We sell pale timber furniture and home goods, and our older customers ask for a walking aid that does not look like hospital equipment. We need a height-adjustable walking cane with an offset handle.

1. Height from floor to top of grip: 780 to 980 mm, in steps of 30 mm or less.
2. The user changes the height without tools, with no push above 20 N on any release. The cane must not come apart in the hands while this is done.
3. It carries a user of 113 kg: 1,110 N pressed down on the middle of the grip, along the cane, at every height.
4. The middle of the hand stays within 30 mm of the line of the shaft, so that the cane does not tip when leaned on. The grip is at least 100 mm long.
5. No click or rattle when the cane is set down, and no release from a knock.
6. The foot is at least 35 mm across and holds on wet or dry smooth floors with the cane leaning 20 degrees. Whatever wears on the floor can be renewed without replacing the rest.
7. Mass no more than 650 g.
8. It is used in rain and kept in heated rooms. It must still adjust when damp.
9. Everything that shows should read as pale natural timber, and the hand should meet a warm surface.
10. About 150 a year. This is a premium product: looks and feel come before the last saving, but tooling has to suit the number.
11. We have a joinery and turning shop with a small metalworking side, and regular suppliers for castings, tube and sheet work, welding, springs, plastics, rubber, plating, painting, leather and standard hardware.

## Design

**Getting the hand over the foot**

The brief asks for 1,110 N on the grip. Two load cases matter: the hand pressing on the middle of the grip, and the cane leaning so that the floor pushes on one edge of the foot.

A plain crook is the obvious shape. With a bend of 54 mm radius and a 113 mm grip, though, the middle of the hand would sit about 93 mm from the shaft's line, and I am allowed 30. So the neck first swings out and then returns over the shaft: a 28 degree reverse bend, a 62 mm slant, a slow sweep of 7 degrees at 560 mm radius, and a 111 degree turn into the grip. Its centre line goes out 67 mm. The last 17 mm of the turn lies inside the grip, which brings the hand that much closer. The middle of the grip ends 26 mm past the shaft's axis.

The lever from hand to neck is then 67 + 26 = 93 mm, which gives 104 N m. I would like the neck in beech, but cut from a board at 27 mm it would see 104,000 / 1,932 = 54 MPa, partly across the grain, where beech stands only a few. Steam bending keeps the grain whole, but 54 mm radius is at or past its limit at this thickness, and the shaft below has to be hollow for the leg. I therefore make neck and upper shaft as one aluminium tube, 27 x 2 in 6061-T6: 104,000 / 915 = 114 MPa, plus 7 MPa of direct load, against a yield of about 240. The tube is threaded, bent soft over a mandrel on one die of two diameters, aged, drilled in a jig and powder-coated in the colour of beech. The sweep is gentle enough to form without a second tight die. This is my largest compromise on looks.

The grip is turned beech, 41 mm across. The tube reaches 82 mm into it, so the middle of the hand presses on wood backed by metal. The socket is 0.4 mm over the tube, for an elastic glue that lets the wood move.

**A lock that leaves the wood whole**

The leg shows over some 240 mm at the third longest setting, so it should be real wood: a 22 mm beech dowel. A clamp alone could hold the height, but then 1,110 N would hang on how hard a weak hand has tightened it. I want a pin through metal. A sprung button with a V-spring behind it needs about 19 mm of bore, and in a 22 mm dowel that leaves 1.5 mm of wood. So the dowel stays solid and carries an aluminium lock tube on a tenon, 48 mm long.

The button is an 8.2 mm brass pin. It bears on the lock tube's 1.8 mm wall with 1,110 / (8.2 x 1.8) = 75 MPa, and its shear is 21 MPa. The tube's end on the wooden shoulder would see about 34 MPa if it carried everything, which is too near the limit of damp beech. The epoxy round the tenon shares the load, at 0.4 MPa over its whole surface.

Holes at 25.4 mm meet the 30 mm step. Eight steps make 203 mm, which leaves only 3 mm for wear and tolerance on a 200 mm range, so I take nine steps and ten holes. They go through one wall only.

The button stands 1.8 mm proud with a dome 1.5 mm high. Knocked flush, its straight side still reaches 0.5 mm into the hole. The price is a travel of 4 mm: a fingertip has to follow the button into the hole, and the hole's edge then pushes the dome down as the leg is moved. The spring is stainless strip, 10 x 0.8 mm. At roughly 1.5 N/mm it gives 6 N at rest and 12 N pressed.

**Play, rain and the collar**

Damp beech swells about 0.4% per point of moisture, so ten points add 0.9 mm to the dowel. I leave 1 mm in the 23 mm bore. That much play would click at every step, so it is taken up at both ends of the overlap. At the top, an acetal plug has four sprung fingers, 0.3 mm over the bore. At the bottom, a collar closes a split acetal ring on the leg.

A thread of 1 mm pitch cut in beech would crumble, so the fluted beech collar is glued on a brass nut, M26 x 1. Its 20 degree cone closes the ring by 0.73 mm on the diameter per turn. The thread leaves 0.9 mm of tube wall at its root.

Damp wood has to open the ring again. With the nut's thread right behind it, the ring could open only about 0.1 mm, and a leg little more than a point damper would bind. The 0.9 mm of a fully swollen leg lifts the ring 0.9 / 0.73 = 1.2 mm in its cone, so the nut's recess runs 1.5 mm past the closed ring. That leaves 5.5 mm of thread in the nut.

The ring also keeps the leg in. The lock tube's lower part, its skirt, is 21.8 mm across and passes through the ring. The 22.6 mm head does not, and with the collar one turn slack it stops 13 mm beyond the longest setting. Pulling harder only seats the ring deeper in its cone. The skirt's wall is 0.9 mm. With the floor pushing on the foot's edge, the load runs about 22 mm off the axis at the collar: 24 N m, or 81 MPa in the skirt, plus 19 MPa of direct load, even if the tenon inside it gave no help.

**The foot**

Wood on a wet floor slips, so the whole base, 41 mm across and 15 mm high, is natural rubber in the colour of beech. At 20 degrees of lean the bare wood is still 14 mm off the floor. The rubber is stretched and cemented over a barbed stud on a turned beech ferrule, and can be levered off when worn. In the ferrule the leg's 17.9 mm tenon is the weakest wood: 20 mm off the axis gives 22 N m, and with the direct load about 44 MPa, under half of what dry beech bears and about two thirds of what green beech does.

**Making and assembling 150 a year**

The wooden pieces are turned and varnished with their glue faces bare. The collar is fluted while solid and bored afterwards, as its wall is only 1.4 mm under the flutes. Nut, button, ring and plug are turned from bar, the lock tube from tube, and it is anodised tan. The spring is laser-cut and formed. Only the tread needs a mould, and a plain two-plate one does. I buy stock, adhesives and outside work to my drawings, but no catalogue components.

Grip and tube are glued, as are collar and nut, and the button is staked on its spring. The leg gets its ferrule and tread, then collar and ring are slipped on and the lock tube is glued. Once that has cured, the button assembly is pinched and pushed down the tube until it springs through its hole, and the plug is pressed in behind it. Last, the leg goes into the handle and the collar is screwed on.

**Against the brief**

- Height: met, 766 to 995 mm for 780 to 980, in steps of 25.4 mm.
- Release: no tools; about 12 N by estimate, to be tested with weak hands because of the 4 mm travel. The collar is a release too: 20 N at its rim is only 0.3 N m, so the torque that frees it, dry and swollen, has to be worked out. The leg stays captive until the collar is unscrewed, which takes 7 turns; adjusting needs 1 to 2.2.
- Load: the nominal stresses above leave about a factor of two in the neck, but the curve raises the inside of the bend to about 140 MPa, which leaves 1.7. The tight bend also flattens a little, which adds local stress. That and the fatigue life have to be worked out, and the cane proof-loaded at all ten heights, dry and damp.
- Hand position and grip length: met, 26 mm of 30 and 113 mm for 100. At 41 mm the grip is thick for a small hand; users are to try it, and the 6.8 mm of wood over the tube may have to be thinner.
- Noise: to be tested. The skirt has 1.2 mm of play and the dowel 1 mm, and only the ring and the fingers take them up. Lengthwise the button has 0.5 mm in its two holes, held by the collar's grip alone. At the two longest settings the ring closes on the skirt, about a quarter turn further.
- Knocks: met for a flat knock, which leaves the pin 0.5 mm in its hole. A narrow object can press it further, to be tested; from 2.3 mm only the collar holds the leg, and how much it holds has to be worked out.
- Foot: 41 mm across for 35, and renewable, both met. Hold on wet floors needs a friction of 0.36 at 20 degrees, to be tested.
- Mass: met, 555 g of 650, though the solid leg and thick tube make it heavy for a cane.
- Damp: room for the swelling is met where the ring sits on the wood, but only in part at the two longest settings; the force on the collar is to be tested. Ten points of moisture bring the leg to 22.9 mm in its 23 mm bore and lift the ring 1.2 mm, where the nut leaves it 1.5 mm. The collar must then be opened about 1.2 turns further than on a dry leg. At the two longest settings the ring is loose on the skirt, and with the collar more than about 1.5 turns open it can slip into the nut's thread. There it opens only about 0.1 mm, so a damp leg jams in it on being shortened, until the leg is drawn back and the collar closed to between 1.2 and 1.5 turns. Another 1 mm of recess, due before release, would widen that to 2.5 turns and leave 4.5 mm of thread; the model does not have it yet. A leg that swells while the collar is closed also tightens it, and a weak hand may not be able to start it. The joint is not sealed, and past about 11 points the leg binds in the bore, so the varnish must be shown to keep it drier.
- Looks: met in part. Grip, collar, leg and ferrule are beech, so the hand does meet a warm surface. Neck and upper shaft are painted, the button's brass head shows, and at the longest setting 22 mm of tan lock tube shows below the collar. Paint would rub off the button and the lock tube, so the buyer is to be asked whether they may show as they are, and whether plain paint may stand for timber.
- Cost: not costed. Mould, bending die and drilling jig have to be priced against 150 a year.

design.py (build123d, millimetres) builds the pieces and their assembly, and ends with product, the parts list, where each made piece names the folder of its shop programs. Its other words: bodies: what moves as one, the first standing still; joins: how the copies of a body hold; joints: a tree, each at 0 in the pose drawn; after: joints that move first; holds_by: the pair that keeps a setting, or hand, or load; flexible: thin and springy; stops: copies that meet at the end of a range; springs: their two ends; order: each copy with the way it comes from, and how far; show: about six seconds of the product at work; stands: false if it is held, hung or bolted down; set: formed after fitting; comes_out: pulls right out; flexes: a piece that bends as the hinge; carries: the load of its use; yearly: how many are made in a year; spec: the ratings, loads, sizes and flows of such a product; aside: pushed off its place meanwhile.

FILE: design.py
import math

from build123d import *


# Offset-handle cane with grip, collar, leg and ferrule in varnished beech. Sizes that end in _AT are heights above the sole of the foot.
GLUE = 0.1  # room for a thin glue line, on a diameter
EDGE = 0.3  # broken edge on metal
LEAD = 1  # lead-in chamfer

# Height holes, counted from the collar
HOLES = 10
HOLE_PITCH = 25.4
HOLE_D = 8.5
HOLE_AT = 321
HOLES_BELOW = 2  # free holes between the button and the collar
BUTTON_AT = HOLE_AT + HOLES_BELOW * HOLE_PITCH
LONGER = HOLES_BELOW * HOLE_PITCH
SHORTER = (HOLES - 1) * HOLE_PITCH - LONGER

# Tread: the foot's whole stepped base is gum rubber in the wood's colour, since wood would slip when the cane leans
FOOT_D = 41
FOOT_H = 15
FOOT_ROUND = 1
GROOVES_D = (6, 15, 24)
GROOVE_R = 1.5
GROOVE_DEPTH = 1.2
TREAD_BORE = 26  # stretched over the ferrule's stud

# Ferrule
FERRULE_L = 45
CONE_D = (38, 28)
CONE_R = 130
FERRULE_ROUND = 2
STUD_D = 27  # this stud and its barb hold the tread
STUD_L = 8
STUD_AT = FOOT_H - STUD_L
BARB_D = 28.5
BARB_L = 4
BARB_NOSE_D = 25
TENON_D = 18
TENON_L = 26
TENON_HOLE_L = TENON_L + 1

# Upper shaft and neck: one drawn aluminium tube 27 x 2, bent soft, aged and coated in the beech's colour,
# since wood neither bends so tightly nor carries a person across its grain
SHAFT_D = 27
SHAFT_WALL = 2
SHAFT_BORE = SHAFT_D - 2 * SHAFT_WALL
SHAFT_AT = 299
THREAD_D = 26  # M26 x 1 (DIN 13) for the collar
THREAD_PITCH = 1
THREAD_L = 9

# Neck: a short reverse bend, a slant, and a broad sweep that runs on into the turn to the grip
NECK_AT = 708
NECK_R = 2 * SHAFT_D  # the tightest that the tube bends to
NECK_ANGLE = 28
SLANT = 62
SWEEP_R = 560
SWEEP_ANGLE = 7
TURN_ANGLE = 90 + NECK_ANGLE - SWEEP_ANGLE

# Grip, measured from its bead end
GRIP_D = 41
GRIP_L = 113
GRIP_ROUND = 2
BEAD_R = 4
WAIST_D = 35
WAIST_Z = 21
SHOULDER_Z = 30
END_BORE_D = 20
END_BORE_L = 24
SOCKET_D = SHAFT_D + 0.4  # room for an elastic glue, on which the wood can swell and shrink
SOCKET_L = 82  # the tube bottoms here
TURN_IN_GRIP = 17  # the neck's turn ends inside the bead
TUBE_IN_GRIP = SOCKET_L - TURN_IN_GRIP
MOUTH_SHIFT = 3.8  # the socket's mouth is let out toward the inside of the turn
MOUTH_L = 14

COLLAR_AT = 285
COLLAR_L = 23
COLLAR_D = 31
COLLAR_ENDS_D = (27, 30.5)
COLLAR_BAND = (7, 19)
COLLAR_STEP = 0.4  # the flutes end at this step, down to the plain nose
COLLAR_NOSE_R = 12
COLLAR_LIP = 5.5
FLUTES = 44
FLUTE_R = 2  # round-bottomed for an upright cutter
FLUTE_DEPTH = 0.3

# Lower shaft: 1 mm under the upper shaft's bore, so that it still slides when it is damp
LOWER_D = 22
LOWER_TOP_AT = BUTTON_AT + 70  # with its lock tube and guide plug
PUSH_IN = COLLAR_AT - THREAD_PITCH - FERRULE_L  # with the collar one turn slack, the ferrule meets it

# Guide plug, measured from its shoulder: four fingers spring out against the upper shaft's bore and take up the play
PLUG_D = SHAFT_BORE - 0.4
PLUG_LAND = 1.5
PLUG_HEAD = 12.5
PLUG_AT = LOWER_TOP_AT - PLUG_HEAD
PLUG_STEM_D = 19.3
PLUG_STEM_L = 14
PLUG_BORE = 15.5
FINGER_D = 22.2
FINGER_BORE = 19.8
FINGER_SLOT = 3
SLOT_ANGLES = (45, 135)
LIP_D = SHAFT_BORE + 0.3
LIP_RAMP = 2

# Lock tube, on a tenon at the top of the lower shaft: it holds the snap button and takes its load, and leaves the wood whole.
# Its skirt passes the clamp ring; its thicker head does not, which keeps the leg from being pulled out
TUBE_D = PLUG_D
TUBE_BORE = 19
TUBE_HOLE_D = HOLE_D - 0.1
TUBE_AT = BUTTON_AT - 58
TUBE_L = PLUG_AT - TUBE_AT
SKIRT_D = LOWER_D - 0.2  # runs free in the slack clamp ring
SKIRT_L = 48
SKIRT_BORE = 20  # the tenon fits this end only
SEAT_D = PLUG_STEM_D - 0.1  # the plug is pressed in here
SEAT_L = PLUG_STEM_L + 1
PULL_OUT = TUBE_AT + SKIRT_L - SHAFT_AT + THREAD_PITCH
TOP_TENON_D = SKIRT_BORE - 2 * GLUE
TOP_TENON_L = SKIRT_L
SKIRT_BORE_L = TOP_TENON_L + 1
SHOULDER_EDGE = 0.5  # leads swollen wood into the clamp ring
SKIRT_NOSE_D = LOWER_D - 2 * SHOULDER_EDGE  # as wide as the shoulder that it stands on
SKIRT_LEAD = 1.5  # leads the skirt into the clamp ring
LOWER_L = TUBE_AT - FERRULE_L

# Snap button, measured outward from the shaft's axis: solid greased brass, since its dome runs on the holes' edges
BUTTON_D = HOLE_D - 0.3
BUTTON_TIP = SHAFT_D / 2 + 1.8
DOME_H = 1.5  # so low that the straight pin still stands in the hole when the button is knocked flush
DOME_R = ((BUTTON_D / 2) ** 2 + DOME_H ** 2) / (2 * DOME_H)
TRAVEL = 4  # takes the tip under the upper shaft's bore: a fingertip presses 3 mm, and the hole's edge runs up the dome for the rest
FITTING_TRAVEL = 6  # takes it under the lock tube's bore
FLANGE_D = 11  # stops against the lock tube's bore
FLANGE_T = 1
FLANGE_TOP = math.sqrt(TUBE_BORE ** 2 - FLANGE_D ** 2) / 2
RIVET_D = 4  # staked over the spring
RIVET_HEAD_D = 6
RIVET_HEAD_H = 0.8

# Button spring: a V of stainless strip, with the button on one leg and the tip of the other on the far wall of the lock tube
SPRING_W = 10
SPRING_T = 0.8
SPRING_R = 3.5
SPRING_L = 38  # from the button to the bend
SPRING_OPEN = 10  # degrees between the legs as fitted
SPRING_FREE = 6  # and so many more when it is free
SPRING_TOP = FLANGE_TOP - FLANGE_T
SPRING_FOOT = -math.sqrt(TUBE_BORE ** 2 - SPRING_W ** 2) / 2
SPRING_KNEE = SPRING_TOP - (SPRING_R + SPRING_T) * (1 + math.cos(math.radians(SPRING_OPEN)))
SPRING_LEG = (SPRING_KNEE - SPRING_FOOT) / math.sin(math.radians(SPRING_OPEN))
SPRING_TIP = SPRING_L + (SPRING_R + SPRING_T) * math.sin(math.radians(SPRING_OPEN)) - SPRING_LEG * math.cos(math.radians(SPRING_OPEN))
SPRING_HOLE_D = RIVET_D + 0.1
RIVET_L = SPRING_T + RIVET_HEAD_H * (RIVET_HEAD_D / RIVET_D) ** 2  # before it is staked
ARM = SPRING_L + SPRING_R  # the button swings on this as the V closes
PRESSED = round(math.degrees(TRAVEL / ARM), 1)

# Collar nut, and the split ring that its cone closes on the shaft
NUT_D = 27.6
NUT_THREAD_L = 5.5
NUT_RECESS = 1.5  # free length behind the closed ring, which swollen wood lifts in its cone
NUT_AT = COLLAR_AT + COLLAR_LIP
NUT_L = SHAFT_AT + NUT_RECESS + NUT_THREAD_L - NUT_AT  # the collar runs on past it, and covers the thread that is left for tightening
NUT_NOSE_BORE = 23.2
NUT_ROOM_D = 26.1
NUT_LAND = 1
WEDGE = math.tan(math.radians(20))
NUT_CONE_L = (NUT_ROOM_D - NUT_NOSE_BORE) / 2 / WEDGE
RING_D = 24.8  # drops in through the nut's thread
RING_L = 7
RING_SLIT = 5
RING_AT = SHAFT_AT - RING_L
RING_NOSE_D = NUT_NOSE_BORE + 2 * WEDGE * (RING_AT - NUT_AT - NUT_LAND)
RING_CONE_L = (RING_D - RING_NOSE_D) / 2 / WEDGE

AXIS_Z = FOOT_D / 2
UP = (Align.CENTER, Align.CENTER, Align.MIN)
DOWN = (Align.CENTER, Align.CENTER, Align.MAX)


def end_edges(part, end):
    """The circles of a round piece's lowest (0) or highest (-1) face, smallest first."""
    return part.faces().filter_by(Plane.XY).sort_by(Axis.Z)[end].edges().sort_by(SortBy.RADIUS)


def hole_heights():
    return [HOLE_AT - SHAFT_AT + i * HOLE_PITCH for i in range(HOLES)]


def facing(z, out):
    """A place on the side of the holes, at height z and so far out from the axis."""
    return Plane.XZ.location * Pos(0, z, out)


def centre_line():
    """Of the upper shaft, from the collar's end to the floor of the grip's socket."""
    with BuildLine(Plane.YZ) as line:
        shaft = Line((0, 0), (0, NECK_AT - SHAFT_AT))
        reverse = JernArc(shaft @ 1, shaft % 1, NECK_R, -NECK_ANGLE)
        slant = PolarLine(reverse @ 1, SLANT, direction=reverse % 1)
        broad = JernArc(slant @ 1, slant % 1, SWEEP_R, SWEEP_ANGLE)
        turn = JernArc(broad @ 1, broad % 1, NECK_R, TURN_ANGLE)
        PolarLine(turn @ 1, TUBE_IN_GRIP, direction=turn % 1)
    return line.wire()


def make_grip():
    r = GRIP_D / 2
    with BuildPart() as grip:
        with BuildSketch(Plane.XZ):
            with BuildLine():
                Polyline((r, SHOULDER_Z), (r, GRIP_L), (0, GRIP_L), (0, 0), (r - BEAD_R, 0))
                JernArc((r - BEAD_R, 0), (1, 0), BEAD_R, 90)
                TangentArc((r, BEAD_R), (WAIST_D / 2, WAIST_Z), tangent=(0, 1))
                TangentArc((r, SHOULDER_Z), (WAIST_D / 2, WAIST_Z), tangent=(0, -1))
            make_face()
        revolve()
        fillet(end_edges(grip, -1), GRIP_ROUND)
        Cylinder(SOCKET_D / 2, SOCKET_L, align=UP, mode=Mode.SUBTRACT)
        with BuildSketch():
            SlotCenterPoint((0, -MOUTH_SHIFT / 2), (0, 0), SOCKET_D)
        extrude(amount=MOUTH_L, mode=Mode.SUBTRACT)
        with Locations((0, 0, GRIP_L)):
            Hole(END_BORE_D / 2, END_BORE_L)
    return grip.part


def make_upper_shaft():
    with BuildPart() as shaft:
        with BuildSketch():
            Circle(SHAFT_D / 2)
            Circle(SHAFT_BORE / 2, mode=Mode.SUBTRACT)
        sweep(path=centre_line())
        with BuildSketch():  # down to the thread
            Circle(SHAFT_D)
            Circle(THREAD_D / 2, mode=Mode.SUBTRACT)
        extrude(amount=THREAD_L, mode=Mode.SUBTRACT)
        with Locations(*[facing(z, SHAFT_D / 2) for z in hole_heights()]):
            Hole(HOLE_D / 2, SHAFT_D / 2)
    return shaft.part


def make_collar():
    r, (low, high) = COLLAR_D / 2, COLLAR_BAND
    nose, step, back = (COLLAR_ENDS_D[0] / 2, 0), (r - COLLAR_STEP, low - COLLAR_STEP), (COLLAR_ENDS_D[1] / 2, COLLAR_L)
    with BuildPart() as collar:
        with BuildSketch(Plane.XZ):
            with BuildLine():
                Polyline(step, (r, low), (r, high), back, (0, COLLAR_L), (0, 0), nose)
                RadiusArc(step, nose, COLLAR_NOSE_R)
            make_face()
        revolve()
        with Locations((0, 0, COLLAR_L)):
            CounterBoreHole(NUT_NOSE_BORE / 2, NUT_D / 2, COLLAR_L - COLLAR_LIP)
        with PolarLocations(r - FLUTE_DEPTH + FLUTE_R, FLUTES):
            Cylinder(FLUTE_R, COLLAR_L, align=UP, mode=Mode.SUBTRACT)
    return collar.part


def make_collar_nut():
    with BuildPart() as nut:
        Cylinder((NUT_D - GLUE) / 2, NUT_L, align=UP)
        chamfer(end_edges(nut, 0), EDGE)
        with Locations((0, 0, NUT_L)):
            CounterBoreHole(NUT_NOSE_BORE / 2, THREAD_D / 2, NUT_THREAD_L)  # M26 x 1
        with BuildSketch(Plane.XZ):  # cone and room for the ring
            cone, room = NUT_LAND + NUT_CONE_L, NUT_L - NUT_THREAD_L
            Polygon((0, NUT_LAND), (NUT_NOSE_BORE / 2, NUT_LAND), (NUT_ROOM_D / 2, cone), (NUT_ROOM_D / 2, room), (0, room), align=None)
        revolve(mode=Mode.SUBTRACT)
    return nut.part


def make_clamp_ring():
    with BuildPart() as ring:
        with BuildSketch(Plane.XZ):
            Polygon((LOWER_D / 2, 0), (RING_NOSE_D / 2, 0), (RING_D / 2, RING_CONE_L), (RING_D / 2, RING_L), (LOWER_D / 2, RING_L), align=None)
        revolve()
        Box(RING_D, RING_SLIT, RING_L, align=(Align.MIN, Align.CENTER, Align.MIN), mode=Mode.SUBTRACT)
    return ring.part


def make_lower_shaft():
    with BuildPart() as shaft:
        Cylinder(LOWER_D / 2, LOWER_L, align=UP)
        chamfer(end_edges(shaft, -1), SHOULDER_EDGE)
        Cylinder((TENON_D - GLUE) / 2, TENON_L, align=DOWN)
        with Locations((0, 0, LOWER_L)):
            Cylinder(TOP_TENON_D / 2, TOP_TENON_L, align=UP)
        chamfer(end_edges(shaft, 0) + end_edges(shaft, -1), LEAD)
    return shaft.part


def make_lock_tube():
    with BuildPart() as tube:
        Cone(SKIRT_NOSE_D / 2, SKIRT_D / 2, SKIRT_LEAD, align=UP)
        with Locations((0, 0, SKIRT_LEAD)):
            Cylinder(SKIRT_D / 2, SKIRT_L - SKIRT_LEAD, align=UP)
        with Locations((0, 0, TUBE_L)):
            Cylinder(TUBE_D / 2, TUBE_L - SKIRT_L, align=DOWN)
            CounterBoreHole(TUBE_BORE / 2, SEAT_D / 2, SEAT_L)
        Cylinder(SKIRT_BORE / 2, SKIRT_BORE_L, align=UP, mode=Mode.SUBTRACT)
        with Locations(facing(BUTTON_AT - TUBE_AT, TUBE_D / 2)):
            Hole(TUBE_HOLE_D / 2, TUBE_D / 2)
    return tube.part


def make_guide_plug():
    land, finger, lip = PLUG_D / 2, FINGER_D / 2, PLUG_HEAD - LIP_RAMP
    with BuildPart() as plug:
        with BuildSketch(Plane.XZ):
            Polygon((0, 0), (land, 0), (land, PLUG_LAND), (finger, PLUG_LAND + LEAD), (finger, lip - LIP_RAMP), (LIP_D / 2, lip),
                    (finger, PLUG_HEAD), (0, PLUG_HEAD), align=None)
        revolve()
        Cylinder(PLUG_STEM_D / 2, PLUG_STEM_L, align=DOWN)
        chamfer(end_edges(plug, 0), LEAD)
        with Locations((0, 0, PLUG_HEAD)):
            CounterBoreHole(PLUG_BORE / 2, FINGER_BORE / 2, PLUG_HEAD - PLUG_LAND)
        with BuildSketch(Plane.XY.offset(PLUG_LAND)):
            for angle in SLOT_ANGLES:
                Rectangle(2 * LIP_D, FINGER_SLOT, rotation=angle)
        extrude(amount=PLUG_HEAD, mode=Mode.SUBTRACT)
    return plug.part


def make_ferrule():
    wide, narrow = (CONE_D[0] / 2, FOOT_H), (CONE_D[1] / 2, FERRULE_L - FERRULE_ROUND)
    top, barb = (narrow[0] - FERRULE_ROUND, FERRULE_L), STUD_AT + BARB_L
    with BuildPart() as ferrule:
        with BuildSketch(Plane.XZ):
            with BuildLine():
                Polyline(top, (0, FERRULE_L), (0, STUD_AT), (BARB_NOSE_D / 2, STUD_AT), (BARB_D / 2, barb - LEAD), (BARB_D / 2, barb),
                         (STUD_D / 2, barb), (STUD_D / 2, FOOT_H), wide)
                RadiusArc(narrow, wide, CONE_R)
                RadiusArc(top, narrow, 2 * FERRULE_ROUND)
            make_face()
        revolve()
        with Locations((0, 0, FERRULE_L)):
            Hole(TENON_D / 2, TENON_HOLE_L)
    return ferrule.part


def make_tread():
    with BuildPart() as tread:
        Cylinder(FOOT_D / 2, FOOT_H, align=UP)
        fillet(tread.edges().filter_by(GeomType.CIRCLE), FOOT_ROUND)
        with Locations((0, 0, FOOT_H)):
            Hole(TREAD_BORE / 2, STUD_L)
        with Locations((0, 0, GROOVE_DEPTH - GROOVE_R)):
            for d in GROOVES_D:
                Torus(d / 2, GROOVE_R, mode=Mode.SUBTRACT)
    return tread.part


def make_button(staked=True):
    with BuildPart() as button:
        with BuildSketch(Plane.XZ):
            with BuildLine():
                rim = (BUTTON_D / 2, BUTTON_TIP - DOME_H)
                Polyline((0, BUTTON_TIP), (0, SPRING_TOP), (FLANGE_D / 2, SPRING_TOP), (FLANGE_D / 2, FLANGE_TOP), (BUTTON_D / 2, FLANGE_TOP), rim)
                RadiusArc((0, BUTTON_TIP), rim, DOME_R)
            make_face()
        revolve()
        with Locations((0, 0, SPRING_TOP)):
            Cylinder(RIVET_D / 2, SPRING_T if staked else RIVET_L, align=DOWN)
        if staked:
            with Locations((0, 0, SPRING_TOP - SPRING_T)):
                Cylinder(RIVET_HEAD_D / 2, RIVET_HEAD_H, align=DOWN)
    return button.part


def make_button_spring():
    middle = SPRING_TOP - SPRING_T / 2
    with BuildPart() as spring:
        with BuildSketch(Plane.YZ):
            with BuildLine():
                leg = Line((0, middle), (SPRING_L, middle))
                bend = JernArc(leg @ 1, leg % 1, SPRING_R + SPRING_T / 2, SPRING_OPEN - 180)
                PolarLine(bend @ 1, SPRING_LEG, direction=bend % 1)
            trace(line_width=SPRING_T)
        extrude(amount=SPRING_W / 2, both=True)
        with Locations((0, 0, SPRING_TOP)):
            Cylinder(SPRING_W / 2, SPRING_T, align=DOWN)
            Hole(SPRING_HOLE_D / 2, SPRING_T)
    return spring.part


def on_shaft(height):
    return Location((-height, 0, AXIS_Z), (0, -90, 0))


if __name__ == "__main__":
    grip = on_shaft(SHAFT_AT) * Location(centre_line() @ 1 + (0, SOCKET_L, 0), (90, 0, 0))
    lock = on_shaft(BUTTON_AT) * facing(0, 0)
    assembly = Compound(children=[
        grip * make_grip(),  # Grip-1
        on_shaft(SHAFT_AT) * make_upper_shaft(),  # Upper shaft-1
        on_shaft(COLLAR_AT) * make_collar(),  # Collar-1
        on_shaft(NUT_AT) * make_collar_nut(),  # Collar nut-1
        on_shaft(RING_AT) * make_clamp_ring(),  # Clamp ring-1
        on_shaft(FERRULE_L) * make_lower_shaft(),  # Lower shaft-1
        on_shaft(TUBE_AT) * make_lock_tube(),  # Lock tube-1
        on_shaft(PLUG_AT) * make_guide_plug(),  # Guide plug-1
        on_shaft(0) * make_ferrule(),  # Ferrule-1
        on_shaft(0) * make_tread(),  # Tread-1
        lock * make_button(),  # Button-1
        lock * make_button_spring(),  # Button spring-1
    ])

BEECH = {"material": "beech", "finish": "beech"}
ACETAL = {"material": "acetal (POM)", "finish": "white plastic"}
RATED = 1110  # newtons, a user of 113 kg
THREAD = {"d": THREAD_D, "pitch": THREAD_PITCH}

product = {
    "name": "Offset-handle adjustable walking cane",
    "yearly": 150,
    "pieces": {
        "Grip": {"folder": "grip", **BEECH},
        "Upper shaft": {"folder": "upper_shaft", "material": "aluminium 6061-T6", "finish": "#d9b68b matt paint",
                        "threads": [{"male": True, **THREAD, "from": [0, 0, 0], "to": [0, 0, THREAD_L]}]},
        "Collar": {"folder": "collar", **BEECH},
        "Collar nut": {"folder": "collar_nut", "material": "brass C360", "finish": "brass",
                       "threads": [{"male": False, **THREAD, "from": [0, 0, NUT_L], "to": [0, 0, NUT_L - NUT_THREAD_L]}]},
        "Clamp ring": {"folder": "clamp_ring", **ACETAL, "flexible": True},
        "Lower shaft": {"folder": "lower_shaft", **BEECH},
        "Lock tube": {"folder": "lock_tube", "material": "aluminium 6061-T6", "finish": "#c9a570 anodised aluminium"},
        "Guide plug": {"folder": "guide_plug", **ACETAL, "flexible": True},
        "Ferrule": {"folder": "ferrule", **BEECH},
        "Tread": {"folder": "tread", "material": "rubber NR", "finish": "#dab98c rubber"},
        "Button": {"folder": "button", "material": "brass C260", "finish": "brass", "set": True},
        "Button spring": {"folder": "button_spring", "material": "stainless spring steel 301", "finish": "stainless steel", "flexible": True},
    },
    "bodies": {
        "handle": ["Upper shaft-1", "Grip-1"],
        "leg": ["Lower shaft-1", "Lock tube-1", "Guide plug-1", "Ferrule-1", "Tread-1"],
        "button": ["Button-1", "Button spring-1"],
        "collar": ["Collar-1", "Collar nut-1", "Clamp ring-1"],
    },
    "joins": [
        ["Grip-1", "Upper shaft-1", "glue"],  # elastic polyurethane, on bare metal
        ["Collar-1", "Collar nut-1", "glue"],  # elastic polyurethane
        ["Ferrule-1", "Lower shaft-1", "glue"],  # toughened epoxy
        ["Tread-1", "Ferrule-1", "glue"],  # contact cement, which also keeps water out; a worn tread is levered off
        ["Lock tube-1", "Lower shaft-1", "glue"],  # toughened epoxy
        ["Guide plug-1", "Lock tube-1", "press"],
        ["Button-1", "Button spring-1", "stake"],
    ],
    "joints": [
        # At 0 the ring has just closed; the hand turns a little further to squeeze it, and the greased thread holds by its friction
        {"name": "collar", "type": "screw", "on": "handle", "moves": "collar", "at": [-SHAFT_AT, 0, AXIS_Z], "axis": [-1, 0, 0],
         "pitch": THREAD_PITCH, "range": [-360 * THREAD_L / THREAD_PITCH, 0], "comes_out": True},
        # With the button in, the leg can also be turned; it comes out only with the collar unscrewed
        {"name": "height", "type": "slide", "on": "handle", "moves": "leg", "at": [-BUTTON_AT, 0, AXIS_Z], "axis": [1, 0, 0],
         "range": [-PUSH_IN, PULL_OUT], "after": {"collar": -360, "button": PRESSED}, "holds_by": ["Button-1", "Upper shaft-1"]},
        {"name": "button", "type": "hinge", "on": "leg", "moves": "button", "at": [-BUTTON_AT - ARM, -SHAFT_BORE / 2, AXIS_Z], "axis": [0, 0, 1],
         "range": [0, PRESSED], "flexes": "Button spring-1"},
    ],

    "stops": [
        {"joint": "collar", "at": 0, "between": ["Clamp ring-1", "Upper shaft-1"]},
        {"joint": "height", "at": -PUSH_IN, "between": ["Ferrule-1", "Collar-1"]},
        {"joint": "height", "at": PULL_OUT, "between": ["Lock tube-1", "Clamp ring-1"]},
        {"joint": "button", "at": 0, "between": ["Button-1", "Lock tube-1"]},
    ],
    "springs": [{"copy": "Button spring-1", "from": ["leg", [-BUTTON_AT - SPRING_TIP, -SPRING_FOOT, AXIS_Z]],
                 "to": ["button", [-BUTTON_AT, -SPRING_TOP, AXIS_Z]]}],

    "order": [
        {"group": "handle", "steps": [
            {"put": ["Upper shaft-1"]},
            {"put": ["Grip-1"], "from": [0, -1, 0], "travel": 90}]},
        {"group": "collar", "steps": [
            {"put": ["Collar nut-1"]},
            {"put": ["Collar-1"], "from": [1, 0, 0], "travel": 25}]},
        {"group": "snap button", "steps": [
            {"put": ["Button spring-1"]},
            {"put": ["Button-1"], "from": [0, -1, 0], "travel": 15}]},
        {"put": ["Lower shaft-1"]},
        {"put": ["Ferrule-1"], "from": [1, 0, 0], "travel": 35},
        {"put": ["Tread-1"], "from": [1, 0, 0], "travel": 10},
        {"put": ["@collar"], "from": [-1, 0, 0], "travel": 85},
        {"put": ["Clamp ring-1"], "from": [-1, 0, 0], "travel": 75},
        {"put": ["Lock tube-1"], "from": [-1, 0, 0], "travel": 55},
        # Once the glue has cured, the snap button is pinched and pushed down the lock tube until it springs through its hole
        {"put": ["@snap button"], "path": [[0, FITTING_TRAVEL, 0], [-70, 0, 0]]},
        {"put": ["Guide plug-1"], "from": [-1, 0, 0], "travel": 20},
        # The handle slides over the pressed button, and the collar is then screwed up onto it
        {"put": ["@handle"], "from": [-1, 0, 0], "travel": 150, "aside": {"Button-1": [0, TRAVEL, 0], "Button spring-1": [0, TRAVEL, 0]}},
    ],
    "show": [  # between holes the button rides on the upper shaft's bore
        {"move": {"collar": -360}, "seconds": 0.8},
        {"move": {"button": PRESSED}, "seconds": 0.4},
        {"move": {"height": -SHORTER}, "seconds": 1.3},
        {"move": {"button": 0}, "seconds": 0.4},
        {"move": {"button": PRESSED}, "seconds": 0.5},
        {"move": {"height": LONGER}, "seconds": 1.5},
        {"move": {"button": 0}, "seconds": 0.4},
        {"move": {"collar": 0}, "seconds": 0.8},
    ],
    "stands": False,  # held in the hand
    "carries": [{"on": ["Grip-1"], "newtons": RATED, "way": [1, 0, 0]}],
    "spec": {"size": [944, None, None], "grams": 555,
             "loads": [{"on": "Grip-1", "newtons": RATED, "way": [1, 0, 0]}, {"joint": "button", "newtons": 60}, {"joint": "collar", "newton_metres": 3}]},
}
